We build machine-tending cells in which people still lift parts between conveyor, machine and pallet.
We need a six-axis industrial robot arm to take over, complete with its supply lines and a tool.

1. Volume: 400 a year. A mid-priced product: cost matters, but not above uptime.
2. Payload: 16 kg, tool included, with its centre up to 150 mm ahead of the tool flange and 120 mm off the flange's axis.
3. Workpieces: blocky parts up to 11 kg, held securely at 2 g, and flat parts up to 1 kg that offer only their top face.
4. Reach: at least 1,450 mm from the vertical axis to the wrist centre, all round, with no blind sector.
5. Speed: 156°/s on the three main axes, 330°/s on the first two wrist axes and 615°/s on the last.
6. Repeatability: ±0.1 mm at the load.
7. Mass: no more than 280 kg with lines and tool, for our hoists.
8. Environment: two shifts a day among chips, dust and coolant splash. Motors, gears and electronics sealed to IP65.
9. If power fails, the arm must stay where it is. If air fails, a gripped part must not drop.
10. Cabinet: ours has six 600 V servo drives (two of 6 A, one of 3.5 A, three of 1.8 A), 24 V brake outputs and an RS-422 line for joint positions. The arm takes a size 24 B motor connector, a six-pole M23 data plug and three 6 mm air hoses at 6 bar.
11. Mounting: M20 bolts into a steel floor plate that we drill to your pattern. Tool flange to ISO 9409-1-50-7-M6.
12. Service: the wrist suffers most in a crash, and must come off as a unit in the cell. After a repair, every axis must find its zero again with our probe, which has an M10 x 1 thread.

# The design

**What the load asks of each axis**

The links are 260 mm out to the shoulder, 680 mm to the elbow, and 670 mm along and 120 mm up to the wrist centre. Stretched out, that gives 260 + 680 + 681 = 1,621 mm.

The flange is 230 mm ahead of the wrist centre, so the payload's centre is √(380² + 120²) = 398 mm from it. For the payload alone, A4 and A5 must each hold 16 × 9.81 × 0.398 = 62 Nm, and A6 16 × 9.81 × 0.12 = 19 Nm.

For the shoulder I estimate 16 kg of wrist, 39 kg of forearm with its motors, and 35 kg of link arm. With everything level, A2 holds 9.81 × (16 × 1.76 + 16 × 1.36 + 39 × 0.74 + 35 × 0.41) = 910 Nm. The hose package adds about 60 Nm. A3 holds about 300 Nm. A1's motor carries no weight, only acceleration.

**A one-sided link, with the wrist motors behind the elbow**

The wrist motors weigh 3 kg each. Mounted at the wrist, they would move from about 0.49 m to 1.36 m from the shoulder and add 9 × 9.81 × 0.87 = 77 Nm. That would use up A2's 1,050 Nm rating. Behind the elbow they help to balance the forearm instead.

Their housing is 266 mm wide. A forked link arm would have to straddle it. A link on one side lets the forearm swing past its inner face and leaves the outer face free for the hose. The price is a sideways moment on the reducers' main bearings. It must be worked out, above all for A1's hardest braking, and checked against their ratings.

The forearm line passes 120 mm above the elbow because A3's input gear crosses the arm there. Its oil chamber is 65 mm in radius. With an 8 mm wall and the 20 mm radius of the outer wrist shaft, anything under 93 mm would collide.

**Motors and reducers**

One arcminute of play at A2 moves the load 0.5 mm, so ordinary planetary gears are out. I buy cycloidal reducers with built-in main bearings and put each one last in its train, where it divides all play before it.

- A1 and A2: 3 kW, 10 Nm motors. At 120:1 and 121:1, less about an eighth for losses, they give 1,050 Nm rated and 2,800 Nm peak. If the masses above hold, no balancing spring is needed.
- A3: 1.5 kW at 126:1. The reducer limits it to 410 Nm.
- A4, A5 and A6: three like 0.8 kW motors at 89:1, 85:1 and 41:1, for 110, 100 and 48 Nm.

Full speed asks 156 × 126 / 6 = 3,276 rpm of A3's motor, which is rated for 3,300, and 330 × 89 / 6 = 4,895 rpm of A4's, rated for 5,000. Every motor has a brake that closes without power, and a resolver.

**Three shafts and a wrist that unplugs**

The A6 shaft is a 16 mm bar inside the 28 mm A5 tube, inside the 40 mm A4 tube, with 1 mm between neighbours. The middle motor drives the bar directly, and toothed belts drive the tubes. The outer motors shift ±1.5 mm to tension those belts.

At the front the shafts end in hexagon sockets of 30, 18 and 8 mm. The wrist's pilot slides into a 138 mm bore, its inputs enter the sockets, and eight M6 screws hold it.

In the wrist, A4's hollow reducer turns the fork. Mitre gears and a belt outside each cheek carry the other two drives forward. A5's reducer sits in one cheek, and a trunnion bearing in the other carries the swivel's second side. The A6 reducer sits behind the flange.

The mitre gears are 16MnCr5, case hardened and lapped in pairs, with shims to set 0.05 mm of backlash. I choose straight teeth because they can be milled. Spiral teeth would run more quietly.

**Castings where the shape is hollow**

At 400 a year, sand casting suits the large hollow bodies. Die-casting tools of this size would not pay, and milling from solid would turn most of the metal to chips. The patterns need draft, core openings and about 3 mm of stock on machined faces.

The moving bodies are A356, aged to T6. In iron of the same section, the link casting would gain about 46 kg at 0.34 m. That is 150 Nm more, and takes A2 past its rating. Strength is not the limit: all of A2's 2,800 Nm at the link's 182 mm high waist, with 9 mm walls, gives about 16 MPa. Sand-cast A356-T6 bears about 60 MPa in fatigue, so there is room even for a threefold notch.

The base does not move, so it is ductile iron. It has three feet on a 290 mm radius. A2's peak torque pulls the single front bolt with 2,800 / 0.54 = 5.2 kN, which is little for an M20 of class 8.8, tightened to about 125 kN.

Shafts, pulleys and the wrist housing are turned. Sheet covers and most plates are laser cut.

**Turning past a full circle**

A fixed stop would leave a blind sector as wide as the stop and its pin. Here a 28 mm pin under the column pushes a loose steel block along a groove until the block meets a rubber buffer. That allows ±185°, with 1.5° to spare.

**Cables and air**

The resolver board sits on the column, so one data cable crosses A1 instead of six. The harness rolls in a loop between the base's pedestal and its covers, then climbs the link arm in a hose.

Above the forearm, a spring-loaded sleeve takes up 318 mm of hose with 18 to 293 N. Cranked posts hold the hose's end out to the side, clear of the swivel when A5 folds back. A rotary feed-through at the flange lets A6 turn ±350° without winding the air hoses.

**Holding the parts**

Each gripper jaw presses with 300 N. At a friction of 0.6, two rubber pads hold 2 × 300 × 0.6 = 360 N, and an 11 kg part at 2 g needs 216 N. Check valves keep the grip if air fails. A 42 mm suction cup takes flat parts. It looks aside, so that the part clears the fingers. A check valve in the ejector keeps the cup's vacuum if air fails. As shutting off the ejector then doesn't free the part, the ejector also has a vent valve. Only air from the gripper's opening line opens it, through a short hose from the gripper's side.

**Assembly and service**

The order is base, A1 reducer, column, link arm, forearm, wrist, tool, hose package, harness, then lids. The belt hatch stays open while the wrist goes on, so that the tubes can be turned until their hexagons enter. Each axis has a gauge cartridge with an M10 x 1 thread, whose pin finds a V notch on the neighbouring link.

**Check against the brief**

1. Volume and cost: the processes suit 400 a year; not costed.
2. Payload: missed at the hose sleeve's full stroke, and otherwise not shown yet. While the hose sleeve is near its rear stop, A2 is tightest, at about 970 of 1,050 Nm. An error in the estimated masses could use up that 8%, so they must be worked out from the model before release. At full stroke the hose can pull with 340 N, friction included, up to 0.39 m from A5's axis. That is up to 133 Nm, or 195 Nm with the payload's 62 Nm, over A5's rating and, with the swivel's own weight, about at its 200 Nm peak: missed there, and to be tested. A softer return spring and less friction must keep the pull well under (100 − 62) / 0.39 = 97 N, as the swivel and a heavier gripper need their share. Today's 340 − 293 = 47 N of friction would leave the spring 50 N at most, hardly enough to draw the hose back; whether the softer one does is to be tested.
3. Workpieces: missed, with a grip short of the usual twofold margin even on dry parts, 360 N against 216 N, and only for parts 26 to 58 mm wide between the pads; wider ones need other fingers. Parts wet with coolant need a friction of at least 0.36 merely not to slip, without that margin; that and suction are to be tested. A stronger gripper, again with check valves and a branch for the cup's vent valve, must press with 216 / 0.6 = 360 N a jaw for dry parts, and with more for wet ones once their friction is known. It may use up the 1 kg of payload left; whether one strong enough for wet parts needs more is to be checked. An 11 kg part lies 239 mm ahead of the flange, but close to its axis. With a 4 kg tool it loads A5 with 63 Nm, about the same as the rated payload.
4. Reach: met, 1,621 mm through 370°.
5. Speed: met by the motors' rated speeds. Besides A3 and A4 above, A1 and A2 need up to 156 × 121 / 6 = 3,146 of 3,200 rpm, A5 4,675 and A6 4,203 of 5,000.
6. Repeatability: to be tested. The two 8 mm hexagons in A6's train have 0.08 mm of play each. Together they allow about 0.1° at the flange, or 0.2 mm at 120 mm off axis, and no resolver sees it. Points must be approached from one side, as ISO 9283 does to measure repeatability: from both sides, this play alone would use up the ±0.1 mm.
7. Mass: met, 243 kg; to be weighed.
8. IP65: to be tested, once the gaps between the cables in both boxes' grommets are sealed. Life at two shifts a day isn't shown: that of reducers, bearings and belts must be calculated for your duty cycle.
9. Power and air failure: brakes are fitted, and check valves for gripper and suction cup. Without its valve, the cup would drop a flat part as soon as air fails. With it, the 38 mm inside the cup's lip still pull with 1,134 × 0.06 = 68 N, if I assume 0.6 bar of vacuum. A part of 1 kg at rest weighs 10 N, so even with its face upright it needs a friction of only 10 / 68 = 0.15. The controller must keep the gripper shut while the cup carries, and open it to set the part down. How long the cup holds a part, above all a wet one, is to be tested. A2's brake must hold 970 / 121 = 8 Nm; to be tested.
10. Cabinet: motor connector, drives and air hoses match. Please confirm that the data plug also brings 24 V, 0.3 A for the resolver board; until then this is open.
11. Mounting and flange: met, with 22 mm holes for M20 in three feet, and seven M6 threads on a 50 mm circle.
12. Service: met. The wrist's two side covers hide four of its eight screws, so they come off first, with the hose end and air lines. The belt hatch is opened to fit the wrist again.

Weak spots that are still open:
- With the link arm leaning far back, the forearm can meet the resolver board's box. With A5 folded past 117°, the tool can meet the hose guide. The controller must bar both before the arm is released.
- At the far ends of A4 and A5 the hose bends on about 65 mm, which shortens its life. A longer hose or narrower ranges must keep it to its maker's least radius.
- The hose spring stops 13 mm short of solid, where EN 13906 asks for 28 mm. The softer spring must keep the distance that this standard asks for its own wire and coils.
- The seal between the A4 and A5 inputs can see 4,895 + 4,675 = 9,570 rpm. Its life and the noise of the straight mitres are to be tested.

The model that follows has neither the stronger gripper nor the softer hose return asked for above. Please don't release it until gripper and suction cup hold their parts safely, the hose no longer overloads A5 and the other open points are settled.

design.py (build123d, millimetres) builds the pieces and their assembly, and ends with product, the parts list, where each made piece names the folder of its shop programs. Its other words: bodies: what moves as one, the first standing still; joins: how the copies of a body hold; joints: a tree, each at 0 in the pose drawn; holds_by: the pair that keeps a setting, or hand, or load; stops: copies that meet at the end of a range; couples: gears, screws, belts and cables; followers: pushed along until they touch; springs: their two ends; order: each copy with the way it comes from, and how far; show: about six seconds of the product at work; stands: false if it is held, hung or bolted down; mounted: what a wall, door or bench holds; pushed: stays until it is moved on; yearly: how many are made in a year; spec: the ratings, loads, sizes and flows of such a product; drives: what moves each axis; tools: tool points with their payload; unit: two parts of one bought reducer or screw; harnesses: wires and cables with their ends, holds and runs, cut to length. Part 1 of 5:

FILE: design.py
"""Six-axis industrial arm for 16 kg, with hose package, parallel gripper and suction cup."""

import functools
import math
from bisect import bisect
from collections import defaultdict
from contextlib import contextmanager
from itertools import accumulate
from types import SimpleNamespace as Sizes

from build123d import *


def polar(radius, angle):
    return radius * math.cos(math.radians(angle)), radius * math.sin(math.radians(angle))


def circle_of(count, diameter, first=0.0):
    return [polar(diameter / 2, first + 360 * k / count) for k in range(count)]


def corners(half_u, half_v):
    return [(half_u, half_v), (-half_u, half_v), (-half_u, -half_v), (half_u, -half_v)]


def around(centre, spots):
    return [(centre[0] + u, centre[1] + v) for u, v in spots]


def on(origin, normal, across=None):
    """A work face. Its normal points out of the metal, toward the tool or the screwdriver."""
    return Plane(origin, across or ((0, 1, 0) if abs(normal[0]) == 1 else (1, 0, 0)), normal)


PX, NX, PY, NY, PZ, NZ = (1, 0, 0), (-1, 0, 0), (0, 1, 0), (0, -1, 0), (0, 0, 1), (0, 0, -1)
MIDDLE = [(0, 0)]

# ---- Axes
SHOULDER_OUT, SHOULDER_HEIGHT = 260, 675
LINK_LENGTH, ELBOW_OFFSET, FOREARM, WRIST_LENGTH = 680, 120, 670, 230
POSE = {"A1": 0, "A2": -137, "A3": 140, "A4": 0, "A5": 15, "A6": 0}
RANGE = {"A1": (-185, 185), "A2": (-155, 35), "A3": (-130, 154), "A4": (-350, 350), "A5": (-130, 130), "A6": (-350, 350)}
ZERO = {"A1": 0, "A2": -90, "A3": 90, "A4": 0, "A5": 0, "A6": 0}  # where each feeler pin finds its notch
OVERTRAVEL = 1.5  # from the end of a range to its buffer
TOOL_TILT = 15

WORLD = Location()
LINK = Pos(SHOULDER_OUT, 0, SHOULDER_HEIGHT) * Rot(0, POSE["A2"], 0)
ARM = LINK * Pos(LINK_LENGTH, 0, 0) * Rot(0, POSE["A3"], 0) * Pos(0, 0, ELBOW_OFFSET)
FORK = ARM * Pos(FOREARM, 0, 0) * Rot(POSE["A4"], 0, 0)
SWIVEL = FORK * Rot(0, POSE["A5"], 0)
FLANGE = SWIVEL * Pos(WRIST_LENGTH, 0, 0) * Rot(POSE["A6"], 0, 0)
TOOL = FLANGE * Rot(0, TOOL_TILT, 0)

# ---- Shop sizes
# Cut edges of pieces too large for the tumbler are broken 0.3 by hand before they are coated; drawn sharp
STOCK, DRAFT, LEAD_IN = 3, 1.5, 0.5
PITCH = {3: 0.5, 4: 0.7, 5: 0.8, 6: 1, 8: 1.25, 10: 1.5, 12: 1.75}
CLEAR = {3: 3.4, 4: 4.5, 5: 5.5, 6: 6.6, 8: 9, 10: 11, 20: 22}
HEAD = {3: 5.5, 4: 7, 5: 8.5, 6: 10, 8: 13, 10: 16}
SOCKET = {3: 2.5, 4: 3, 5: 4, 6: 5, 8: 6, 10: 8}
PILOT_PLAY, LARGE_PILOT_PLAY, TIGHT = 0.04, 0.1, 0.01

# ---- Servo motors, with IEC 60072 flanges
MAIN_MOTOR = Sizes(side=140, body=126, length=240, flange=12, pilot=130, circle=165, screw=10, shaft=24, out=50, key=8, plug=26, ribs=7, cap=76, kg=13.5,
                   title="AC servo motor 3 kW, 10 Nm, 3200 rpm, 600 V, with 24 V brake and resolver")
COLUMN_MOTOR = Sizes(**vars(MAIN_MOTOR), mouth=162)  # the same, with its sockets turned to open away from the flange
ELBOW_MOTOR = Sizes(side=105, body=100, length=200, flange=10, pilot=95, circle=115, screw=8, shaft=19, out=40, key=6, plug=26, kg=6.5,
                    title="AC servo motor 1.5 kW, 4.5 Nm, 3300 rpm, 600 V, with 24 V brake and resolver")
WRIST_MOTOR = Sizes(side=86, body=84, length=155, flange=9, pilot=80, circle=100, screw=6, shaft=14, out=53, key=0, plug=20, shift=1.5, kg=3.0,
                    title="AC servo motor 0.8 kW, 1.6 Nm, 5000 rpm, 600 V, with 24 V brake, resolver and slotted flange")
SERRATION = Sizes(root=10, tip=12, teeth=12, length=25, play=0.02)  # 10 x 12 on the wrist motors' shafts
SOCKET_SPREAD, SOCKET_MOUTH, SOCKET_RISE = 16, 42, 19

# ---- Cycloidal reducers, measured from the case's mounting face toward the output; spur: where the input pinion meshes, from whichever side it comes
MAIN_GEAR = Sizes(back=-15, case=[(180, 0), (222, 24), (184, 52)], pilot=180, grip=24, bolts=circle_of(12, 204, 15), screw=10, hub=160, out=62, bore=44,
                  out_bolts=circle_of(12, 136), out_screw=10, out_thread=20, spur=(16, 32), sleeve=40, seal=55, kg=14.5,
                  title="cycloidal reducer size 220, 121:1, 1225 Nm, with main bearings and output seal")
SHOULDER_GEAR = Sizes(**{**vars(MAIN_GEAR), "through": 66, "title": MAIN_GEAR.title + ", through-bolt type with tapped case"})  # through: grip of the carrier's screws
ELBOW_GEAR = Sizes(back=-12, case=[(126, 0), (160, 20), (130, 54)], pilot=126, grip=20, bolts=circle_of(12, 146, 15), screw=6, hub=108, out=62, bore=35,
                   out_bolts=circle_of(8, 88, 22.5), out_screw=10, out_thread=20, spur=(16, 32), seat="6902", sleeve=32, seal=47, kg=7.0,
                   title="cycloidal reducer size 160, 126:1, 412 Nm, with main bearings, output seal and seat for a pilot bearing")
A4_GEAR = Sizes(back=0, case=[(124, 40)], pilot=124, grip=0, bolts=circle_of(8, 115, 22.5), screw=5, hub=96, out=58, bore=35,
                out_bolts=[polar(48, a) for a in (62, 90, 118, 242, 270, 298)], out_screw=5, out_thread=12, face=110, cams=(10, 30), seat="6804", kg=3.4,
                title="hollow cycloidal reducer size 120, 89:1, 122 Nm, with crossed roller bearing")
A5_GEAR = Sizes(back=-5, case=[(94, 0), (74, 12)], pilot=74, grip=-5, bolts=circle_of(12, 84, 15), screw=4, pins=[polar(42, 90)], hub=62, out=29, bore=14,
                out_bolts=circle_of(10, 42)[2:9], out_screw=6, out_thread=12, out_pins=[polar(21, 36)], cams=(0, 8), kg=1.1, case_share=0.22,
                title="cycloidal reducer size 95, 85:1, 100 Nm, 200 Nm peak, with crossed roller bearing, sealed and greased for life")
A6_GEAR = Sizes(back=-27, case=[(60, 0), (80, 5), (60, 10)], pilot=60, grip=5, bolts=circle_of(12, 70, 15), screw=4, pins=[polar(35, 0)], hub=50, out=13, bore=16,
                out_bolts=circle_of(8, 42, 22.5), out_screw=4, out_thread=10, cams=(-16, -4), kg=0.95,
                title="cycloidal reducer size 80, 41:1, 50 Nm, with crossed roller bearing")
RATIO = {"A1": 120, "A2": 121, "A3": 126, "A4": 89, "A5": 85, "A6": 41}
SEAL_WIDTH, PILOT_DEPTH, CORD, CARRIER_RING = 7, 5, 3, 60
BOLT_RING = Sizes(bore=152, groove=4)  # O-ring round the bolts of a through-bolt carrier, whose holes open into the oil
BOLT_GROOVE = BOLT_RING.bore + 2 * CORD, BOLT_RING.bore + 2 * (CORD - BOLT_RING.groove)
BEARINGS = {"6800": (10, 19, 5), "6900": (10, 22, 6), "6902": (15, 28, 7), "6804": (20, 32, 7), "6805": (25, 37, 7), "6807": (35, 47, 7), "6809": (45, 58, 7)}
CARRIER_WASHER = Sizes(d=20, bore=10.5, thick=2)
SLOT_WASHER = Sizes(d=12, bore=6.4, thick=1.6)  # bridges a slot in a wrist motor's flange

# ---- End stops. A buffer lies along the path of its dog, and a shoulder of the casting takes the blow; face: how far ahead of the tangent point
BUFFER = Sizes(face=14, pad=45, heel=16, width=36, height=24, grip=17)
BUFFER_BACK = BUFFER.pad + BUFFER.heel - BUFFER.face
BUFFER_SCREW = [(BUFFER_BACK - BUFFER.heel / 2, 0)]
ELBOW_BUFFER = Sizes(d=25, length=30, plate=3, stud=8)

# ---- Zeroing gauges, measured from the cartridge's seat; reach: down to the land that has the notch
GAUGE = Sizes(reach=14, gap=1, notch=1.3, well=16, stem=8, top=14, pin=3, tip=0.6, room=5, spring=(1, 8), clip=0.6, stroke=2.5)
NOTCH_STROKE = GAUGE.gap + GAUGE.notch - GAUGE.tip / 2
GAUGE_SPRING = Sizes(wire=0.4, outer=4.6, coils=5, free=10)

# ---- Base
BASE_TOP, PEDESTAL_R, SKIRT_R, SKIRT_STEP, SKIRT_TOP, FLOOR = 356, 156, 251, 100, 120, 10
FOOT_R, FOOT_ANGLES, FOOT_HEIGHT = 290, (0, 135, 225), 26
COVER_SHEET, COVER_FOOT, COVER_TOP, COVER_SWEEP = 3, SKIRT_STEP + 0.5, 407, 179.5
COVER_SIDES, COVER_SCREWS, COVER_SCREW_Z, COVER_HOLE = (90, 270), (-68, -23, 23, 68), 110, 6
STOP_R, STOP_FLOOR, STOP_RIM, STOP_WIDTH, STOP_HALF = 130, 362, 386, 25, 20
STOP_SWING = RANGE["A1"][1] + OVERTRAVEL - 180 + STOP_HALF
STOP_BUFFER, STOP_ARC = STOP_SWING + STOP_HALF, 76
STOP_PIN = Sizes(d=2 * BUFFER.face, out=22, socket=30, grip=45)
A1_GAUGE_R, A1_GAUGE_ANGLE, A1_LAND = 149, 108, 406
NOTCH_POST = Sizes(d=8, height=22, shank=6, length=10)
LOOP_R, LOOP_ANGLE, HEAD_ANGLE, LOOP_PAD = 203, 230, 270, 30
LINER = Sizes(sheet=3, low=SKIRT_TOP + 1, high=COVER_TOP - 2)
BASE_BOX, BOX_PAD = on((-262, 0, 56), NX, PZ), (62, 98)
JACKING_HOLES, DECK_VENTS = [polar(FOOT_R, a) for a in (-7, 7, 128, 232)], [polar(133, a) for a in (-125, -70, -25, 25, 70, 125)]
BOX = Sizes(u=54, v=70, height=58, wall=4, floor=6, opening=72, bolts=circle_of(4, 90, 45), lid=3, lid_bolts=corners(47, 63), board=corners(36, 48), standoff=8)
INLET_BOX = Sizes(**{**vars(BOX), "v": 80, "height": 100, "lid_bolts": corners(47, 73)})
BOARD = Sizes(half=(41, 53), thick=1.6)

# ---- Rotating column
TABLE_Z, TABLE_R, TABLE_RIM, SIDE, MAIN_INPUT = 410, 256, 9, -134, 78
A1_SEAT, A2_SEAT = BASE_TOP + MAIN_GEAR.spur[0] + MAIN_INPUT, SIDE - MAIN_GEAR.spur[1] + MAIN_INPUT
CHIMNEY_X, CHIMNEY_R, CHIMNEY_TOP = -197, 56, 586
HULL = [(-160, 416, 592, -100, 100, 3.6, 0), (-125, 416, 598, -118, 118, 3.8, 0),
        (-30, 416, 602, -126, 126, 4.5, 0), (60, 416, 612, -126, 126, 4.5, 0), (140, 416, 645, -122, 104, 4, 0), (220, 440, 700, -116, 56, 3.5, 0),
        (290, 510, 730, -108, 20, 3, 0), (345, 590, 730, -96, 12, 3, 0)]
BEAM = [(-284, 544, 578, -26, 26, 2.4, 0), (-250, 545, 582, -46, 46, 3, 0), (-222, 547, 583, -58, 58, 3.4, 0), (-180, 547, 583, -64, 64, 3.4, 0), (-150, 547, 581, -72, 72, 3.4, 0)]
KNOB = Sizes(x=-277, z=546, r=38, half=10)
GUARD = Sizes(r=40, sheet=1.5, low=432, high=544, collar=24, bore=64, edge=11, screw=115, sweep=89)  # shuts the cable way under the beam
HULL_WALL, SHOULDER_R, A2_GRIP = 9, 135, 35
A2_STOP = Sizes(r=160, dog=12, seat=-112, top=-138, lug=72, lug_behind=19.5, shelf=638)
HOOD = on((-16, -130, 594), NY)
HOOD_R, HOOD_BOLTS, HOOD_NECK, HOOD_RISE = 54, circle_of(3, 94, 40), 76, 50
HOOD_MOUTH = Plane((0, 0, HOOD_RISE), z_dir=(*polar(1, -140), 1))
CHIMNEY = Plane((CHIMNEY_X, 0, 0))
COLUMN_BOX = CHIMNEY.offset(CHIMNEY_TOP)

# ---- Link arm: rows of (along, lower edge, upper edge, inner face, outer face, fullness, parting)
LINK_IN, LINK_OUT, LINK_PARTING, LINK_WALL, LINK_DRAFT = 140, 232, 176, 9, 5.8
LINK_EDGES = [(-150, -64, 86, 9), (-112, -96, 119, 9), (-82, -132, 142, 9), (-30, -131, 152, 9), (25, -127, 143, 9), (80, -121, 126, 8), (150, -113, 113, 7),
              (340, -99, 99, 6), (490, -91, 91, 5)]
LINK_ROWS = [*[(x, low, high, LINK_IN, LINK_OUT, (5, n), LINK_PARTING) for x, low, high, n in LINK_EDGES], (570, -108, 108, LINK_IN, LINK_OUT, (5, 7), LINK_PARTING),
             (655, -127, 127, LINK_IN, LINK_OUT, (6, 9), LINK_PARTING), (808, -128, 128, LINK_IN, LINK_OUT, (6, 9), LINK_PARTING)]
# The outer face falls away to both edges from two creases: rows of (along, one crease, the other)
LINK_CREASES, LINK_FALL = [(-160, -8, 16), (-80, -70, 66), (0, -80, 76), (100, -74, 70), (200, -68, 66), (300, -64, 63), (400, -60, 60), (490, -62, 62), (560, -96, 96), (620, -150, 150)], 33
RECESS_D, RECESS_FLOOR, RECESS_TAIL, LINK_COVER = 180, 220, 112, 5
LINK_HOLDER, LINK_PAD, CORE_HOLES, CORE_HOLE_D = 462, 229, (230, 440), 62
LINK_SPARES, LINK_BOSS = [(x, z) for x in (198, 305) for z in (-56, 56)], 19
A3_STOP = Sizes(r=94, dog=18, dog_top=142, lug=24.5, gauge_r=98)
LINK_GAUGE, HOLDER_TURNS = (-134, -42), (20, 6)

# ---- Arm, measured from the forearm line above the elbow
ARM_WALL, ARM_FRONT, ARM_BACK, A3_SEAT, HUB_R = 7, 449, -94, 78, 108
ARM_ROWS = [(-40, -120, 40, -56, 56, 3, 0), (20, -150, 49, -68, 68, 3, 0), (90, -132, 53, -72, 72, 2.8, 0), (160, -110, 57, -73, 73, 2.6, 0),
            (230, -99, 63, -75, 75, 2.4, 0), (300, -94, 70, -79, 79, 2.2, 0), (390, -89, 81, -84, 84, 2, 0), (ARM_FRONT, -86, 86, -86, 86, 2, 0)]
BELT_BOX = Sizes(half=133, high=52, front=-8, room=(122, 35), wall=-44)  # inside
PLATE_THICK, PLATE_TOP, MOTOR_SPACING = 16, 60, 90
PLATE_BOLTS = corners(20, 44) + corners(110, 44)
PLATE_DOWELS = [(70, -44), (-70, -44)]
HATCH = Sizes(x=-60, half=(28, 116), window=(16, 104), bolts=corners(22, 45) + [(0, 110), (0, -110)])
ARM_LUG = on((130, 84, -82), NZ)
BRACKET = Sizes(thick=8, bolts=[(-16, 0), (16, 0)], holder=(-5, -103), turn=-27)
ARM_PULLEY = Sizes(teeth=32, tip=49.8, flange=56, width=12, length=26)  # HTD 5M
A5_BELT_X, A4_BELT_X = -88, -68
KEEPERS = {"A4": circle_of(2, 56), "A5": circle_of(2, 46)}  # washers that hold each tube's bearing in
A4_SHAFT, A5_SHAFT, A6_SHAFT = (-68, 400), (-101, 371), (-81.8, 346.2)
SHAFT_D, HEXAGON, HEXAGON_PLAY = {"A4": 40, "A5": 28, "A6": 16}, {"A4": 30, "A5": 18, "A6": 8}, 0.08
# The wrist slides in on its pilot, and the three hexagons then enter one after another, each by a cone
HEXAGON_LENGTH, HEXAGON_LEAD = {"A4": 28, "A5": 22, "A6": 16}, {"A4": 3, "A5": 1.8, "A6": 1.4}

# ---- Wrist, measured from the wrist centre
DRUM_R, DRUM_BACK, SLOT, CHEEK, MITRE_X = 86, -200, 43, 56, -155
NOSE = [(-60, DRUM_R, DRUM_R, 2), (-38, DRUM_R, 85, 2.1), (-20, DRUM_R, 81, 2.3), (0, DRUM_R, 73, 2.6), (20, 84, 61, 2.9), (35, 79, 48, 3.2),
        (45, 72, 35, 3.6), (51, 65, 23, 4), (54.5, 58, 11, 4)]  # along, half width, half height, fullness
WRIST_BOLTS, WRIST_PILOT, WRIST_FLANGE = circle_of(8, 153, 22.5), 138, 20
A4_FACE = -255
SIDE_BOLTS = [[(x, z) for x in row for z in (-47.5, 47.5)] for row in ((-126, -86), (-140, -72))]  # the covers are screwed on from inside the slot
SIDE_SINK = 3
BELT_ROOM = Sizes(end=83, waist=76)  # in a side cover; the waist leaves a sealing land beside the cheek's tool holes
WRIST_PULLEY = Sizes(teeth=22, tip=33.9, flange=40, width=10, length=15)  # HTD 5M
PULLEY_SHEET, BELT_LIFT = 1.5, 10.5
TENSIONER = Sizes(tip=27.5, throw=4, grip=12, screw=(-78, 7.2))  # half a turn takes up 0.8 of belt
MODULE, PRESSURE_ANGLE, BACKLASH = 2.5, 20, 0.05
SMALL_MITRE, LARGE_MITRE = Sizes(teeth=14, face=7, back=22.5), Sizes(teeth=22, face=8, back=31.5)
CARTRIDGE_IN, CARTRIDGE_OUT, LONG_PINION, HOLLOW_PINION, PINION_COLLAR = 33, 61, 185, 165, 42
CARTRIDGE = Sizes(pilot=60, flange=80, bolts=circle_of(6, 70, 30), shim=0.5)
SMALL_NEEDLES, LARGE_NEEDLES = 10, 12
# Shaft seals keep the oil in: on each cross shaft's spacer, on the trunnion's nose, and behind the needle bearings between the wrist's inputs; sink: below the mouth of the seat
CROSS_SEAL, HUB_SEAL = Sizes(shaft=12, d=19, width=5, sink=1), Sizes(shaft=42, d=55, width=8, sink=0.5)
PINION_SEAL, INNER_SEAL = Sizes(shaft=20, d=26, width=4), Sizes(shaft=10, d=14, width=3, sink=1)
INNER_SEAT = INNER_SEAL.sink + INNER_SEAL.width + SMALL_NEEDLES
TRUNNION_NOSE = Sizes(tip=25, bore=24, lead=1.5)
JOURNAL, HOLLOW_JOURNAL, PINION_SEATS = 10 + TIGHT, 20 + TIGHT, (19 - TIGHT, INNER_SEAL.d - TIGHT)
SWIVEL_ROWS = [(-46, -40, 40, -46, 46, 5, 0), (14, -40, 40, -46, 50, 5, 0), (30, -40, 40, -45, 70, 4.6, 0), (48, -40.5, 40.5, -44, 86, 4.2, 0),
               (80, -40.5, 40.5, -43, 88, 3.6, 0), (110, -41, 41, -43, 89, 3.2, 0), (122, -43, 43, -44, 91, (3, 2.8), 0), (137, -47, 47, -46, 92.5, (2.7, 2.4), 0),
               (152, -54, 54, -49, 91.5, (2.4, 2.2), 0), (170, -60, 60, -53, 87.5, (2.25, 2), 0), (190, -61, 61, -56, 80, (2.2, 2), 0), (205, -59, 59, -56, 71, (2.1, 2), 0),
               (215, -54.5, 54.5, -54, 58, 2, 0)]
SADDLE = [(36, 110), (50, 42, 22), (96, 42, 18), (146, 110)]
MOUTH = [(54, -28, 28, 22, 76, 2.4, 42), (120, -29, 29, 24, 82, 2.4, 42), (138, -32, 32, 35, 84, 2.4, 42), (178, -36, 36, 37, 81, 2.4, 42)]
# The fork's slot makes room for the swivel's horn: a flat on the gear room, a back wall set further back, and flared edges
GEAR_ROOM_R, HORN_ROOM = 37, Sizes(rear=-171, front=-80, flat=35, flare=62)
# Two round buffers stand in the slot; struck: by a land in the swivel's mouth and by the underside of its neck, as (along, height)
A5_STOP = Sizes(struck=((88, 26), (103, -43)), overtravel=1, boss=26)
HUB_D, HUB_FACE, SWIVEL_FACE, A6_FACE = 78, 42, 214, 191
NECK_SLOT = Sizes(x=(62, 116), z=-24, width=20.5)
CAP_PILOT, CAP_THICK, CAP_BOLTS = 82, 9, circle_of(6, 94, 30)
ISO_FLANGE = Sizes(pilot=63, bore=31.5, bolts=circle_of(8, 50, 270)[1:], pin=circle_of(8, 50, 270)[:1], length=28, collar=(78, 8))  # ISO 9409-1-50-7-M6
LOAD_CENTRE = (150, 0, 120)  # of the rated payload, from the flange

# ---- Hose package
HOSE_D = 48
HOLDER = Sizes(half=37, length=36, height=64, centre=35, bolts=[(-30, 0), (30, 0)], grip=54)
LEVEL_BORE, TILTED_BORE = on((0, 0, HOLDER.centre), NY), on((0, 0, 72), (0, *polar(1, 150)))
SPACERS, SPACER_HEIGHT, DRESS_SHEET = [(-102, -30), (-102, 30), (160, -18), (160, 18)], 28, 6
GUIDE = Sizes(rear=4, front=388, thick=36, half=53, tube=90, wall=3, socket=20, foot=(71, 10), bolts=(-63, 63))
SLEEVE = Sizes(stroke=318, drawn=18, collar=5, hub=66.8, bore=60)
OUTRIGGER_X = 110  # behind the posts' sweep when A5 folds back
U_HOLDER, PLATE_TIE = (OUTRIGGER_X, 370), (OUTRIGGER_X, 245)
WEAR_RINGS = [(494, 37, 134), (577, 66, 128), (661, 98, 121), (747, 131, 114), (830, 163, 107), (908, 190, 101)]
# Two cranked posts stand on the fixed ring of the feed-through. They reach out to the far side, so that the hose clears the swivel when A5 folds back
POST = Sizes(d=14, pitch=18, lean=70, tilt=20, x=237.5, r=64, reach=232, bend=70, radius=35, spacing=20, heights=(172, 82), block=59)
POST_FOOT = Sizes(ends=(216, 266), half=23, height=26, bolts=[(0, -15), (0, 15)], grip=18, sets=(6, 12))
POST_BLOCK = Sizes(half=(33, 12, 22), turn=17)
HOSE_END = Sizes(d=90, neck=66, collar=74, centre=51, bolts=[(-25, 0), (25, 0)], turn=180)

# ---- Tool
FEED = Sizes(d=112, rotor=76, length=25, pad=58, face=32, bolts=corners(30, 36), grip=18)  # rotary air feed-through; face: from the flange
WEDGE_HALF, WEDGE_FACE, WEDGE_RISE, WEDGE_GRIP, TOOL_PLATE = 36, 56, 15, 8, 10
WEDGE_PILOT, WEDGE_BOLTS, TOOL_BOLTS = 25, circle_of(4, 50, 45), corners(28, 28)
GRIPPER = Sizes(centre=30, half=(45, 50), length=62, ear=62, bolts=corners(54, 24), jaw=24, slide=(-27, 42), track=16, stroke=16)
FINGER = [(131, -13, 4), (182, -13, 20), (220, 4, 30), (275, 48, 10), (272, 70, 10), (246, 84, 20), (131, 84, 4)]
FINGER_POCKETS = [[(156, 0, 6), (180, 0, 12), (212, 14, 8), (212, 42, 6), (156, 26, 6)], [(156, 38, 6), (240, 62, 5.5), (240, 74, 5.5), (156, 74, 6)]]
FINGER_PAD, PAD_THICK = [(205, 2, 5), (220, 8, 20), (271, 50, 8), (268, 68, 8), (245, 80, 16), (205, 80, 5)], 3
FINGER_BOLTS, FINGER_THICK, FINGER_WEB, FINGER_GRIP = [(141, GRIPPER.centre + v) for v in (-20, 20)], 20, 5, 10
FINGER_TAPER, FINGER_ROOT = 6, 160
SUCTION = Sizes(x=92, z=-66, yaw=70, top=20, length=88, sheet=6)  # the cup looks aside, so that a flat part on it clears the fingers
RAIL = [(100, -80, 1.5), (243, -121, 6), (247, -24, 8), (224, -24, 8), (204, -86, 14), (136, -74, 20)]
RAIL_THICK, RAIL_OUT, RAIL_BOLT_Z = 6, 73, (-33, -49)


# ======== Sculpted bodies ========


def cross_section(x, y0, y1, z0, z1, n, mid, slope, side):
    """The outline across X at x: y0 to y1 wide at height mid, z0 to z1 high. n: 2 an ellipse, 3 full, 6 nearly square; (above, below) if they differ. Both halves lean in from mid by slope, the draft."""
    y, half, edges = (y0 + y1) / 2, (y1 - y0) / 2, []
    for high, power in zip((z1 - mid, z0 - mid), n if isinstance(n, tuple) else (n, n)):
        if abs(high) < 1e-6:
            edges.append(Edge.make_line((x, y1, mid), (x, y0, mid)))
            continue
        lean = min(slope * abs(high), 0.6 * half)
        turns = [k * math.pi / 400 for k in range(401)]
        rise = [abs(math.sin(t)) ** (2 / power) if 0 < k < 400 else 0 for k, t in enumerate(turns)]
        fine = [Vector(x, y + (half - lean * r) * math.copysign(abs(math.cos(t)) ** (2 / power), math.cos(t)), mid + high * r) for t, r in zip(turns, rise)]
        run = [0, *accumulate((b - a).length for a, b in zip(fine, fine[1:]))]
        spots = [(bisect(run, s := run[-1] * k / 12) - 1, s) for k in range(1, 12)]
        points = [fine[0], *(fine[i] + (fine[i + 1] - fine[i]) * ((s - run[i]) / (run[i + 1] - run[i])) for i, s in spots), fine[-1]]
        ways = [Vector(0, -lean, way * high).normalized() * (run[-1] / 12) for way in (1, -1)]
        edges.append(Edge.make_spline(points, ways, parameters=list(range(13)), scale=False))
    return Wire([edges[side < 0], Edge.make_line((x, y0, mid), (x, y1, mid))] if side else edges)


def rounded(s, depth, how):
    """Rows that close the end s over depth: a "dome", a barrel about "y" or "z" (which narrows at its tip, for draft), or "flat" with an edge of that radius."""
    x, y0, y1, z0, z1, n, mid = s
    y, out = (y0 + y1) / 2, []
    for f in (0.12, 0.2, 0.3, 0.4, 0.5, 0.6, 0.7, 0.8, 0.87, 0.93, 0.97, 0.99, 1):
        fy, fz = {"dome": (f, f), "y": (1, f), "z": (f, 1 - (1 - f) ** 4 * 1.3), "flat": (1, 1)}[how]
        edge = abs(depth) * (1 - f) * (how == "flat")
        out.append((x + depth * (1 - math.sqrt(1 - f * f)), y + (y0 - y) * fy + edge, y + (y1 - y) * fy - edge, mid + (z0 - mid) * fz + edge, mid + (z1 - mid) * fz - edge, n, mid))
    return out


def even(rows):
    """Rows at even steps, on curves that pass through the given ones and never overshoot them: a loft through uneven sections bulges."""
    flat = [(*r[:5], *(r[5] if isinstance(r[5], tuple) else (r[5], r[5])), r[6]) for r in rows]
    steps = [math.hypot(b[0] - a[0], max(abs(v - u) for u, v in zip(a[1:5], b[1:5]))) for a, b in zip(flat, flat[1:])]
    rates = [[(v - u) / h for u, v in zip(a, b)] for a, b, h in zip(flat, flat[1:], steps)]
    slopes = [rates[0], *([2 * p * q / (p + q) if p * q > 0 else 0 for p, q in zip(a, b)] for a, b in zip(rates, rates[1:])), rates[-1]]
    out, count = [], min(max(round(sum(steps) / 15), 20), 40)
    for i in range(count):
        s, k = i * sum(steps) / (count - 1), 0
        while k < len(steps) - 1 and s > steps[k]:
            s, k = s - steps[k], k + 1
        t, h = s / steps[k], steps[k]
        r = [(1 + 2 * t) * (1 - t) ** 2 * a + t * (1 - t) ** 2 * h * p + t * t * (3 - 2 * t) * b + t * t * (t - 1) * h * q for a, b, p, q in zip(flat[k], flat[k + 1], slopes[k], slopes[k + 1])]
        out.append((*r[:5], (r[5], r[6]), r[7]))
    return out


def laid(rows, wall, start, end, past):
    rows = [(*r[:5], r[5] if len(r) > 5 else 2.5, r[6] if len(r) > 6 else (r[3] + r[4]) / 2) for r in rows]
    if wall:
        slope = lambda k, i: (rows[min(k + 1, len(rows) - 1)][i] - rows[max(k - 1, 0)][i]) / (rows[min(k + 1, len(rows) - 1)][0] - rows[max(k - 1, 0)][0])
        rows = [(r[0], *(r[i] + wall * math.hypot(1, slope(k, i)) * (1 if i % 2 else -1) for i in range(1, 5)), *r[5:]) for k, r in enumerate(rows)]
    for way, how in ((1, start), (-1, end)):
        first, rest = (rows[0], rows[1:]) if way > 0 else (rows[-1], rows[-2::-1])
        first = (first[0] + way * (wall if how else -past * bool(wall)), *first[1:])
        rows = ((rounded(first, way * max(how[0] - wall, 1), how[1]) if how else [first]) + rest)[::way]
    return even(rows)


def body(rows, wall=0.0, start=None, end=None, side=0, past=1.0, draft=1.5, at=Plane.XY):
    """A smooth solid along X through rows (x, y0, y1, z0, z1, n, mid); n and mid may be left off; mid = z0 (a flat bottom) is for solid bodies with square or dome ends only.
    start, end: (depth, "dome", "y", "z" or "flat") closes that end inside the first or last x, round or with an edge radius, and the next row lies further in than depth; None cuts it square and leaves it open.
    With wall: the room inside, which runs past an open end. side: 1 or -1 gives only what lies above or below mid; a room then reaches 1 past it, so that a half shell is the one less the other. at: where X, Y and Z lie."""
    rows = [(*r[:6], r[6] - side * bool(wall)) for r in laid(rows, wall, start, end, past)]
    near = [(rows[max(k - 1, 0)], rows[min(k + 1, len(rows) - 1)]) for k in range(len(rows))]
    steep = [min(math.hypot(1, max(abs(b[1] - a[1]), abs(b[2] - a[2])) / (b[0] - a[0])), 4) for a, b in near]
    return Solid.make_loft([at * cross_section(*r, math.tan(math.radians(draft)) * s, side) for r, s in zip(rows, steep)])


# ======== Features ========

PIECES, MAKERS, FEATURES, CUTS = {}, {}, {}, []


def piece(name, **entry):
    """Enters a piece in the parts list, and keeps the machined features that its function lays down."""

    def enter(function):
        @functools.cache
        def make():
            CUTS.clear()
            part = function()
            FEATURES[name] = list(CUTS)
            return part

        make.piece = name
        PIECES[name] = entry if "bought" in entry else {"folder": name.lower().replace(" ", "_"), **entry}
        MAKERS[name] = make
        return make

    return enter


def outline(points):
    """A polygon; a third number rounds that corner."""
    with BuildSketch() as sketch:
        Polygon(*[p[:2] for p in points], align=None)
        for point in points:
            if len(point) > 2:
                fillet(sketch.vertices().sort_by_distance((*point[:2], 0))[0], point[2])
    face = sketch.sketch.face()
    return face if face.normal_at().Z > 0 else -face


def panel(half_u, half_v, radius, at=(0, 0)):
    return outline([(at[0] + u, at[1] + v, radius) if radius else (at[0] + u, at[1] + v) for u, v in corners(half_u, half_v)])


def disc(d, at=(0, 0)):
    return Face(Wire.make_circle(d / 2, Plane((*at, 0))))


def oblong(a, b, width):
    with BuildSketch() as sketch:
        SlotCenterPoint(((a[0] + b[0]) / 2, (a[1] + b[1]) / 2), b, width)
    return sketch.sketch.face()


def arc_slot(radius, middle, half, width):
    with BuildSketch() as sketch:
        SlotArc(Edge.make_circle(radius, start_angle=middle - half, end_angle=middle + half), width)
    face = sketch.sketch.face()
    return face if face.normal_at().Z > 0 else -face


def wedge(inner, outer, half, inset):
    """A dog about +X between two radii. Its flanks lie inset inside the rays at +-half, so that they meet a buffer squarely."""
    (x, y), flank = polar(inset, half - 90), [polar(r, half) for r in (inner, outer)]
    return outline([(u + x, -v - y) for u, v in flank] + [(u + x, v + y) for u, v in flank[::-1]])


def tangent(plane, radius, angle, sense):
    """A place on a circle in this plane, with x along the circle."""
    return Plane(plane.location * Rot(0, 0, angle) * Pos(radius, 0) * Rot(0, 0, 90 * sense))


def spigot(bore):
    """The size of what slides into this bore."""
    return bore - (LARGE_PILOT_PLAY if bore > 100 else PILOT_PLAY)


def bearing_seat(number):
    """Diameter and depth of an N7 seat."""
    return BEARINGS[number][1] - TIGHT, BEARINGS[number][2]


def hexagon(across_flats):
    return circle_of(6, across_flats / math.cos(math.radians(30)))


def serration(play=0.0):
    count = 2 * SERRATION.teeth
    return [polar(((SERRATION.root if k % 2 else SERRATION.tip) + play) / 2, 360 * k / count) for k in range(count)]


def pad(plane, sketch, height, taper=0.0, mode=Mode.ADD):
    extrude(plane * sketch, height, dir=plane.z_dir, taper=taper, mode=mode)


def spun(points, plane=Plane.XY, mode=Mode.ADD):
    """A solid of revolution about the plane's normal, from points (radius, height)."""
    revolve(Plane(plane.origin, plane.x_dir, -plane.y_dir) * outline(points), Axis(plane.origin, plane.z_dir), mode=mode)


def steps(start, outside, inside=(), edge=LEAD_IN):
    """The half section of a stepped round piece, from lists of (diameter, where it ends); outer corners are chamfered."""
    def side(rows):
        starts = [start, *(z for _, z in rows)]
        return [p for (d, z), z0 in zip(rows, starts) for p in ((d / 2, z0), (d / 2, z))]

    points, out = side(outside) + side(inside or [(0, outside[-1][1])])[::-1], []
    for a, b, c in zip(points[-1:] + points, points, points[1:] + points[:1]):
        before, after = math.dist(a, b), math.dist(b, c)
        convex = (b[0] - a[0]) * (c[1] - b[1]) > (b[1] - a[1]) * (c[0] - b[0])
        if edge and convex and b[0] and min(before, after) > 2.2 * edge:
            out += [tuple(v + (u - v) * edge / length for u, v in zip(other, b)) for other, length in ((a, before), (c, after))]
        else:
            out.append(b)
    return out


def led_in(points, corner, size):
    """The same half section, with a larger chamfer at this corner."""
    return [tuple(c + (v - c) * size / math.dist(p, corner) for v, c in zip(p, corner)) if math.dist(p, corner) < 1.01 * LEAD_IN else p for p in points]


def ring(outside, inside, z0, z1, plane=Plane.XY, mode=Mode.ADD):
    spun(steps(z0, [(outside, z1)], [(inside, z1)], 0), plane, mode)


def ridged(plane, d, low, high):
    """Stock on a round face that stands square to the parting: two slopes that meet along the plane's x."""
    with BuildPart() as p:
        pad(Plane.XY.offset(-1), disc(d), high + 2)
        pad(on((-d, 0, 0), PX), outline([(d, -high - 2), (d, 2 * low - high), (0, high), (-d, 2 * low - high), (-d, -high - 2)]), 2 * d, mode=Mode.INTERSECT)
    add(plane * p.part)


def turned(points):
    spun(points)
    CUTS.append(Sizes(kind="turn", points=points))


def faced(plane, sketch, stock=STOCK + 2):
    """A machined face: all that stands on it within the sketch is taken off."""
    pad(plane, sketch, stock, mode=Mode.SUBTRACT)
    CUTS.append(Sizes(kind="pocket", plane=plane, sketch=sketch, top=stock, depth=0, through=False))


def pocket(plane, sketch, depth, top=0.0, through=False):
    pad(plane.offset(-depth), sketch, depth + top, mode=Mode.SUBTRACT)
    CUTS.append(Sizes(kind="pocket", plane=plane, sketch=sketch, top=top, depth=depth, through=through))


def bored(plane, d, depth, spots=MIDDLE, top=0.0, fit=False, through=False):
    """A round recess. A fit is H7, and has a lead-in."""
    mouth = [(d / 2, -LEAD_IN), (d / 2 + LEAD_IN, 0)] if fit else [(d / 2, top)]
    recess = Solid.revolve(Plane.XZ * outline([(0, -depth), (d / 2, -depth), *mouth, (0, top)]), 360, Axis.Z)
    with Locations(plane), Locations(*spots):
        add(recess, mode=Mode.SUBTRACT)
    CUTS.append(Sizes(kind="bore", plane=plane, spots=spots, d=d, depth=depth, top=top, fit=fit, through=through))


def grooved(plane, outside, inside, depth):
    ring(outside, inside, -depth, 0, plane, Mode.SUBTRACT)
    CUTS.append(Sizes(kind="groove", plane=plane, spots=MIDDLE, outside=outside, inside=inside, depth=depth))


def drilled(plane, spots, d, depth, through=True, sink=0.0, kind="drill"):
    with Locations(plane), Locations(*spots):
        Cylinder(d / 2, depth, align=(Align.CENTER, Align.CENTER, Align.MAX), mode=Mode.SUBTRACT)
        if sink:
            Cone(0, sink / 2, sink / 2, align=(Align.CENTER, Align.CENTER, Align.MAX), mode=Mode.SUBTRACT)
        if kind == "tap" and not through:
            Cylinder((d - PITCH[d]) / 2, depth + 2 * PITCH[d], align=(Align.CENTER, Align.CENTER, Align.MAX), mode=Mode.SUBTRACT)
    CUTS.append(Sizes(kind=kind, plane=plane, spots=spots, d=d, depth=depth, through=through, sink=sink))


def tapped(plane, spots, d, depth, through=False):
    drilled(plane, spots, d, depth, through, kind="tap")


def reamed(plane, spots, d, depth, through=False):
    drilled(plane, spots, d, depth, through, kind="ream")


def counterbored(plane, spots, screw, head_depth, depth, top=0.0, washer=0):
    bored(plane, (washer or HEAD[screw]) + 1, head_depth, spots, top)
    drilled(plane.offset(-head_depth), spots, CLEAR[screw], depth - head_depth)


def broached(points, z0, z1):
    pad(Plane.XY.offset(z0), outline(points), z1 - z0, mode=Mode.SUBTRACT)
    CUTS.append(Sizes(kind="broach", points=points, z0=z0, z1=z1))


def notched(plane, length=5):
    """The 90 degree zeroing notch, along the plane's x."""
    sections = [(plane.offset(z) * oblong((-length / 2, 0), (length / 2, 0), 2 * (GAUGE.notch + z))).outer_wire() for z in (0.02 - GAUGE.notch, 0.2)]
    add(Solid.make_loft(sections, ruled=True), mode=Mode.SUBTRACT)
    CUTS.append(Sizes(kind="notch", plane=plane, spots=[(-length / 2, 0), (length / 2, 0)], depth=GAUGE.notch))


def threaded(d, z0, z1, pitch=None, male=True):
    CUTS.append(Sizes(kind="thread", d=d, z0=z0, z1=z1, pitch=pitch or PITCH[d], male=male))


def radial(radius, angle, z):
    return on((*polar(radius, angle), z), (*polar(1, angle), 0), PZ)


ORANGE, BLACK = "#d9531e paint", "#1c1c1e paint"
CASTING = dict(material="aluminium A356", finish=ORANGE)  # solution treated and aged to T6 before it is machined, as is the fork
ALUMINIUM = dict(material="aluminium 6061-T6", finish="aluminium")
STEEL = dict(material="steel C45", finish="blackened steel")
GEAR_STEEL = dict(material="case-hardening steel 16MnCr5", finish="steel")


# ======== Base ========

A1_CASE = on((0, 0, BASE_TOP), PZ)
STOP_GROOVE = on((0, 0, STOP_FLOOR), PZ)
A1_BUFFERS = [tangent(STOP_GROOVE, STOP_R, 180 + way * STOP_BUFFER, way) for way in (-1, 1)]
A1_NOTCH = on((*polar(A1_GAUGE_R, A1_GAUGE_ANGLE), A1_LAND), PZ, (*polar(1, A1_GAUGE_ANGLE), 0))
LOOP_FOOT = on((*polar(LOOP_R, LOOP_ANGLE), LOOP_PAD), PZ, (*polar(1, LOOP_ANGLE), 0))
COVER_HOLES = [radial(SKIRT_R, side + angle, COVER_SCREW_Z) for side in COVER_SIDES for angle in COVER_SCREWS]
BASE_EARTH = on((*polar(LOOP_R, 165), FLOOR), PZ, (*polar(1, 255), 0))
BASE_PLUGS = [on((0, way * (PEDESTAL_R + 0.5), BASE_TOP - 12.5), (0, way, 0)) for way in (1, -1)]


def base_pattern():
    with BuildPart() as p:
        spun([(0, -STOCK), (SKIRT_R + 5, -STOCK), (SKIRT_R + 2.5, SKIRT_STEP), (SKIRT_R - 0.1, SKIRT_STEP), (SKIRT_R - 0.5, SKIRT_TOP),
              (SKIRT_R - 7, SKIRT_TOP), (SKIRT_R - 9, FLOOR, 5), (PEDESTAL_R + 7, FLOOR, 6), (PEDESTAL_R, BASE_TOP + STOCK), (0, BASE_TOP + STOCK)])
        sole = Plane.XY.offset(-STOCK)
        for angle in FOOT_ANGLES:
            pad(sole.rotated((0, 0, angle)), outline([(228, -95), (FOOT_R + 30, -52, 28), (FOOT_R + 30, 52, 28), (228, 95), (247, 40), (247, -40)]), FOOT_HEIGHT + 2 * STOCK, 2)
        pad(sole, panel(11, BOX_PAD[0], 5, (BASE_BOX.origin.X + 7, 0)), BOX_PAD[1] + STOCK, 1.2)
        pad(LOOP_FOOT.offset(-LOOP_PAD), panel(46, 22, 4, (-1, 0)), LOOP_PAD, 2)
        pad(A1_CASE, arc_slot(STOP_R + 4.5, 180, STOP_ARC, 42), STOP_RIM - BASE_TOP, DRAFT)
    return p.part


def base_cores():
    with BuildPart() as p:
        spun([(0, -40), (PEDESTAL_R - 3, -40), (PEDESTAL_R, -STOCK), (PEDESTAL_R - 7, BASE_TOP - 25, 12), (0, BASE_TOP - 25)])
    return [p.part]


@piece("Base", material="ductile iron", finish=ORANGE)
def make_base():
    with BuildPart() as p:
        add(base_pattern())
        add(base_cores(), mode=Mode.SUBTRACT)
        sole = on((0, 0, 0), NZ)
        faced(sole, outline([(-285, -275, 30), (90, -275, 30), (330, -80, 30), (330, 80, 30), (90, 275, 30), (-285, 275, 30)]), STOCK + 1)
        reamed(sole, [polar(FOOT_R, a) for a in (142, 218)], 16, 18)  # locating pins of the floor plate
        feet = [polar(FOOT_R, a) for a in FOOT_ANGLES]
        drilled(sole, feet, CLEAR[20], FOOT_HEIGHT + STOCK)
        bored(on((0, 0, FOOT_HEIGHT), PZ), 40, 0, feet, top=STOCK)
        bored(A1_CASE, 226, 0, top=STOCK)
        reducer_seat(A1_CASE, MAIN_GEAR, 19)
        faced(STOP_GROOVE, arc_slot(STOP_R, 180, STOP_BUFFER, STOP_WIDTH), STOP_RIM - STOP_FLOOR)
        for seat in A1_BUFFERS:
            buffer_seat(seat, STOP_RIM - STOP_FLOOR)
        post_seat = A1_NOTCH.offset(-NOTCH_POST.height)
        bored(post_seat, 14, 0, top=STOP_RIM - post_seat.origin.Z)
        reamed(post_seat, MIDDLE, NOTCH_POST.shank, NOTCH_POST.length + 1)
        tapped(LOOP_FOOT, HOLDER.bolts, 6, 13)
        tapped(BASE_EARTH, MIDDLE, 5, FLOOR, through=True)
        pad(BASE_BOX, panel(70, 75, 0), 6, mode=Mode.SUBTRACT)
        box_seat(BASE_BOX)
        ring(BOX.opening, 0, -30, 0, BASE_BOX, Mode.SUBTRACT)
        tapped(on((0, 0, FOOT_HEIGHT + STOCK), PZ), JACKING_HOLES, 8, FOOT_HEIGHT + 2 * STOCK, through=True)
        drilled(Plane.XY.offset(STOP_RIM), DECK_VENTS, CLEAR[6], 57)
        for hole in COVER_HOLES:
            tapped(hole, MIDDLE, 5, 8, through=True)
        for plug in BASE_PLUGS:
            tapped(plug, MIDDLE, 10, 11)
            drilled(plug, MIDDLE, 8.5, PEDESTAL_R + 2 - MAIN_GEAR.pilot / 2)
    return p.part


def reducer_seat(plane, gear, depth):
    """O-ring step, pilot bore and bolt circle for a reducer's case."""
    bored(plane, gear.pilot + 8, 0.8 * CORD)
    bored(plane.offset(-0.8 * CORD), gear.pilot, 2 - gear.back - 0.8 * CORD, fit=True)
    if hasattr(gear, "through"):
        drilled(plane, gear.bolts, CLEAR[gear.screw], depth)
    else:
        tapped(plane, gear.bolts, gear.screw, depth)


def carrier_seat(plane, gear, depth):
    """Pilot for a reducer's carrier, and the step for the O-ring round its bore, or the groove for that round its through bolts."""
    bored(plane, gear.hub, depth, fit=True)
    if hasattr(gear, "through"):
        grooved(plane.offset(-depth), *BOLT_GROOVE, 0.8 * CORD)
    else:
        bored(plane.offset(-depth), CARRIER_RING + 2 * CORD, 0.8 * CORD)


def motor_seat(plane, motor, gear, wall):
    """Pilot, seat of the input seal and four threads for a main motor."""
    bored(plane, motor.pilot, PILOT_DEPTH, fit=True)
    bored(plane.offset(-PILOT_DEPTH), gear.seal, SEAL_WIDTH, fit=True)
    bored(plane.offset(-PILOT_DEPTH - SEAL_WIDTH), gear.sleeve + 6, wall - PILOT_DEPTH - SEAL_WIDTH, through=True)
    tapped(plane, circle_of(4, motor.circle, 45), motor.screw, 2 * motor.screw + 1)


def box_seat(plane):
    tapped(plane, BOX.bolts, 5, 9)


def buffer_seat(plane, stock, aside=0):
    """Floor and shoulder for a buffer; its screw only keeps it there."""
    faced(plane, panel((BUFFER_BACK + BUFFER.face) / 2, 40, 10.5, ((BUFFER_BACK - BUFFER.face) / 2, aside)), stock)
    tapped(plane, BUFFER_SCREW, 6, 15)


def gauge_seat(plane, wall, stock=0.0, from_behind=False):
    if stock:
        bored(plane, GAUGE.well, 0, top=stock)
    tapped(-plane.offset(-wall) if from_behind else plane, MIDDLE, 8, wall, through=True)


# ======== Rotating column ========

TABLE, TABLE_TOP = on((0, 0, TABLE_Z), NZ), on((0, 0, TABLE_Z + TABLE_RIM), PZ)
A1_MOTOR, A1_SCREW_SINK = on((0, 0, A1_SEAT), PZ), 16
SHOULDER = on((SHOULDER_OUT, 0, SHOULDER_HEIGHT), NY)
A2_CASE = on((SHOULDER_OUT, SIDE, SHOULDER_HEIGHT), NY)
A2_MOTOR = on((SHOULDER_OUT, A2_SEAT, SHOULDER_HEIGHT), PY)
A2_LUGS = SHOULDER.offset(-A2_STOP.top)
A2_STOPS = [(way * (OVERTRAVEL + A2_STOP.dog) - end, way) for end, way in zip(RANGE["A2"], (1, -1))]
A2_BUFFERS = [tangent(SHOULDER.offset(-A2_STOP.seat), A2_STOP.r, *stop) for stop in A2_STOPS]
A2_LUG_ANGLES = [angle + way * A2_STOP.lug_behind for angle, way in A2_STOPS]
A2_NOTCH = on((SHOULDER_OUT - LINK_GAUGE[1], A2_STOP.top, SHOULDER_HEIGHT + LINK_GAUGE[0]), NY, (-LINK_GAUGE[1], 0, LINK_GAUGE[0]))
A2_PLUGS = circle_of(2, 164, 90)
LOOP_HEAD = on((*polar(LOOP_R, HEAD_ANGLE), TABLE_Z), NZ, (*polar(1, HEAD_ANGLE), 0))
TABLE_UNIONS = [(x, -206) for x in (-78, -96, -114)]  # here the air lines come up through the table
GUARD_HOLES = [[Plane(CHIMNEY.location * radial(GUARD.r, side * GUARD.screw, z).location) for z in (GUARD.low + GUARD.edge, GUARD.high - GUARD.edge)] for side in (1, -1)]
A1_FILLER, FILLER_SINK = on((17.5, 127, 447), (0, *polar(1, 10))), 40
A1_GAUGE = A1_NOTCH.offset(GAUGE.reach)


def buffer_lug(angle, width=A2_STOP.lug):
    return oblong(polar(SHOULDER_R - 8, angle), polar(A2_STOP.r, angle), width)

def knob(wall=0):
    r, reach = KNOB.r - wall, KNOB.r + KNOB.half - wall
    spun([(0, -reach), (r - 3, -reach, r - 4), (r, 0), (r - 3, reach, r - 4), (0, reach)], on((KNOB.x, 0, KNOB.z), NY, NZ))


def column_pattern():
    with BuildPart() as p:
        add(body(HULL, start=(22, "flat"), at=Plane.XZ))
        for side in (NY, PY):  # draft on the rear wall
            pad(on((HULL[0][0] - 19.5, 0, 505), side), panel(20, 100, 0), 110, -DRAFT, Mode.SUBTRACT)
        add(body(BEAM, at=Plane.XZ))
        knob()
        spun([(0, TABLE_Z), (TABLE_R, TABLE_Z), (TABLE_R, TABLE_Z + TABLE_RIM), (195, TABLE_Z + TABLE_RIM), (140, TABLE_Z + 22, 30), (100, A1_SEAT - 6), (0, A1_SEAT - 3)])
        for face in (TABLE, TABLE_TOP):
            ridged(face, 2 * TABLE_R, 1.2, 5.8)
        spun([(0, TABLE_Z + 4), (GUARD.r, TABLE_Z + 4), (GUARD.r, GUARD.low + GUARD.collar), (0, GUARD.low + GUARD.collar + 10)], CHIMNEY)
        spun([(0, GUARD.high - GUARD.collar - 10), (GUARD.r, GUARD.high - GUARD.collar), (GUARD.r, CHIMNEY_TOP - 20), (0, CHIMNEY_TOP - 20)], CHIMNEY)
        spun([(0, CHIMNEY_TOP - 24), (CHIMNEY_R - 4, CHIMNEY_TOP - 22), (CHIMNEY_R, CHIMNEY_TOP + 2), (0, CHIMNEY_TOP + 4)], CHIMNEY)
        pad(on((SHOULDER_OUT, 27, SHOULDER_HEIGHT), PY), panel(70, 100, 10, (104, 110)), 100, -8, Mode.SUBTRACT)
        spun([(0, -28), (SHOULDER_R + 2, -28, 8), (SHOULDER_R + 3, 0), (SHOULDER_R, STOCK - SIDE), (0, STOCK - SIDE)], SHOULDER)
        for angle in A2_LUG_ANGLES:
            pad(SHOULDER, buffer_lug(angle), 2 - A2_STOP.top, DRAFT)
        spun([(0, 0), (HOOD_R + 5, 0), (HOOD_R + 2, STOCK - HOOD.origin.Y), (0, STOCK - HOOD.origin.Y)], HOOD.offset(HOOD.origin.Y))
        spun([(0, -46), (18, -46), (10, -12), (0, -12)], A1_FILLER)
    return p.part


def column_cores():
    with BuildPart() as behind_lug:
        pad(SHOULDER.offset(-1), buffer_lug(A2_LUG_ANGLES[0], A2_STOP.lug + 4), -A2_STOP.seat - 20, DRAFT)
        pad(Plane.XY, panel(400, 200, 0), A2_STOP.shelf, mode=Mode.SUBTRACT)
        ring(2 * SHOULDER_R + 8, 0, -2, 100, SHOULDER, Mode.SUBTRACT)
    with BuildPart() as hollow:
        add(body([*HULL[:5], (236, *HULL[5][1:])], HULL_WALL, start=(20, "flat"), end=(24, "flat"), at=Plane.XZ))
        ring(2 * SHOULDER_R - 12, 0, -60, 240, A2_MOTOR, Mode.SUBTRACT)
        pad(Plane.XY, panel(400, 200, 0), A1_SEAT + STOCK, mode=Mode.SUBTRACT)
        pad(A1_MOTOR.offset(STOCK), outline([(102, 0), (98, 99, 60), (-124, 99, 85), (-128, 0), (-124, -99, 85), (98, -99, 60)]), 250)
        pad(on((-140, 0, A1_SEAT + 250), PX), outline([(110, -4), (110, 9), (-110, 9), (-110, -4), (0, 0)]), 250, mode=Mode.SUBTRACT)
        add(behind_lug.part)
        ring(2 * CHIMNEY_R - 4, 0, -18, 0, COLUMN_BOX, Mode.SUBTRACT)
        spun([(0, TABLE_Z - 40), (GUARD.bore / 2, TABLE_Z - 40), (GUARD.bore / 2, GUARD.high - 4), (BOX.opening / 2, GUARD.high + 14), (BOX.opening / 2, CHIMNEY_TOP + 35), (0, CHIMNEY_TOP + 35)], CHIMNEY)
        pad(on((CHIMNEY_X, 0, 0), PX), oblong((0, 492), (0, 510), GUARD.bore - 2), 80)
        knob(HULL_WALL)
        pad(on((CHIMNEY_X, 0, KNOB.z + 16), NX), oblong((-8, 0), (8, 0), 20), CHIMNEY_X - KNOB.x)
    with BuildPart() as well:
        spun([(0, STOCK), (116, STOCK, 8), (120, -A2_SEAT), (116, 240), (0, 240)], A2_MOTOR)
        pad(A2_MOTOR.offset(-12 - A2_SEAT), panel(28, 30, 11, (-SHOULDER_R + 9, 0)), 120)  # way for the A2 cables
    return [hollow.part - well.part, well.part]


@piece("Column", **CASTING)
def make_column():
    with BuildPart() as p:
        add(column_pattern())
        add(column_cores(), mode=Mode.SUBTRACT)
        carrier = BASE_TOP + MAIN_GEAR.out
        faced(TABLE, disc(2 * TABLE_R + 10), 8)
        carrier_seat(TABLE, MAIN_GEAR, carrier - TABLE_Z)
        plug, tip = A1_FILLER.offset(-FILLER_SINK), 0.3 * CLEAR[10]
        drilled(A1_FILLER, MIDDLE, CLEAR[10], FILLER_SINK - tip, through=False)
        spun([(0, tip), (CLEAR[10] / 2, tip), (CLEAR[10] / 2, -0.1), (0, -0.1 - tip)], plug, Mode.SUBTRACT)
        tapped(plug, MIDDLE, 10, 15)
        drilled(plug, MIDDLE, 8.5, 81)
        bored(TABLE, STOP_PIN.d, STOP_PIN.socket, [(STOP_R, 0)], fit=True)
        tapped(TABLE.offset(-STOP_PIN.socket), [(STOP_R, 0)], 6, A1_SEAT + STOCK - TABLE_Z - STOP_PIN.socket, through=True)
        tapped(LOOP_HEAD, HOLDER.bolts, 6, 16, through=True)
        for side in (1, -1):  # clamping lands
            faced(TABLE_TOP, panel(185, 38, 11, (0, side * (TABLE_R - 24))), STOCK)
        tapped(TABLE_TOP, TABLE_UNIONS, 10, TABLE_RIM, through=True)
        for hole in sum(GUARD_HOLES, []):
            tapped(hole, MIDDLE, 5, 9, through=True)
        faced(A1_MOTOR, panel(73, 73, 11), STOCK)
        motor_seat(A1_MOTOR, MAIN_MOTOR, MAIN_GEAR, A1_SEAT - carrier)
        counterbored(A1_MOTOR, MAIN_GEAR.out_bolts, 10, A1_SCREW_SINK, A1_SEAT - carrier, STOCK, CARRIER_WASHER.d)
        faced(COLUMN_BOX, panel(CHIMNEY_R + 3, BOX.v + 4, 11), 11)
        box_seat(COLUMN_BOX)
        gauge_seat(A1_GAUGE, A1_GAUGE.origin.Z - TABLE_Z, 15, from_behind=True)
        bored(A2_CASE, 2 * SHOULDER_R + 1, 0, top=SIDE - A2_STOP.top + 2)
        reducer_seat(A2_CASE, SHOULDER_GEAR, A2_GRIP)
        bored(A2_LUGS, A2_STOP.lug + 20, 0, [polar(A2_STOP.r - 5, angle) for angle in A2_LUG_ANGLES], top=2)
        for seat, (_, sense) in zip(A2_BUFFERS, A2_STOPS):
            buffer_seat(seat, A2_STOP.seat - A2_STOP.top + 2, -11 * sense)
        notched(A2_NOTCH, 4)
        faced(HOOD, disc(2 * HOOD_R + 12), STOCK)
        bored(HOOD, 76, 52, through=True)
        tapped(HOOD, HOOD_BOLTS, 5, 10)
        bored(A2_MOTOR, 200, 0, top=STOCK)
        bored(A2_MOTOR, 22, A2_SEAT - SIDE - A2_GRIP, SHOULDER_GEAR.bolts, top=STOCK + 2)
        wall = A2_SEAT - SIDE + MAIN_GEAR.back - 2
        motor_seat(A2_MOTOR, MAIN_MOTOR, MAIN_GEAR, wall)
        tapped(A2_MOTOR, A2_PLUGS, 10, 11)
        drilled(A2_MOTOR, A2_PLUGS, 5, wall)
    return p.part


# ======== Link arm ========

LINK_RECESS = on((LINK_LENGTH, -RECESS_FLOOR, 0), NY, PZ)
LINK_HOLDERS = [on((x, -LINK_PAD, 0), NY, Vector(PZ).rotate(Axis.Y, turn)) for x, turn in zip((0, LINK_HOLDER), HOLDER_TURNS)]
LINK_BOSSES = LINK_SPARES + around((LINK_HOLDER, 0), [polar(u, 90 - HOLDER_TURNS[1]) for u, _ in HOLDER.bolts])
LINK_INSIDE = on((0, -LINK_IN - 1, 0), PY)
A2_GAUGE = on((LINK_GAUGE[0], A2_STOP.top - GAUGE.reach, LINK_GAUGE[1]), NY)
A3_NOTCH = on((LINK_LENGTH - A3_STOP.gauge_r, -A3_STOP.dog_top, 0), PY)
LINK_EARTH = on((LINK_LENGTH - RECESS_TAIL + 6, -RECESS_FLOOR - LINK_COVER, 0), NY, NZ)
LINK_SCREW_SINK = 12.5
CUP_FLOOR = MAIN_GEAR.out - SIDE - PILOT_DEPTH


def link_flanks(wall=0):
    """What is taken off the outer face beyond the two creases."""
    run, inset = 1 / math.tan(math.radians(LINK_FALL)), wall / math.sin(math.radians(LINK_FALL))
    triangle = [(-4 * run, -4), (70 * run, -4), (70 * run, 70)]
    return [Solid.make_loft([Wire.make_polygon([(x, drop - LINK_OUT, creases[side > 0] + side * (out - inset)) for out, drop in triangle])
                             for x, *creases in LINK_CREASES[bool(wall):]]) for side in (-1, 1)]


def link_pattern():
    with BuildPart() as p:
        add(body(LINK_ROWS, start=(18, "flat"), end=(LINK_ROWS[-1][2], "z"), draft=LINK_DRAFT, at=Plane.XZ))
        add(link_flanks(), mode=Mode.SUBTRACT)
        for side in (NY, PY):  # draft on the blunt end
            pad(on((LINK_ROWS[0][0] - 19.5, -LINK_PARTING, 0), side), panel(20, 100, 0), 60, -3, Mode.SUBTRACT)
        pad(LINK_INSIDE.offset(-4), wedge(A2_STOP.r - 19, A2_STOP.r + 19, A2_STOP.dog, BUFFER.face), 29, DRAFT)  # dog that meets the A2 buffers
        spun([(0, 0), (15, 0, 3), (16, LINK_PARTING - LINK_IN - 1), (14.5, LINK_OUT - LINK_IN - 2, 4), (0, LINK_OUT - LINK_IN - 2)], on((LINK_GAUGE[0], -LINK_IN - 1, LINK_GAUGE[1]), NY))
    return p.part
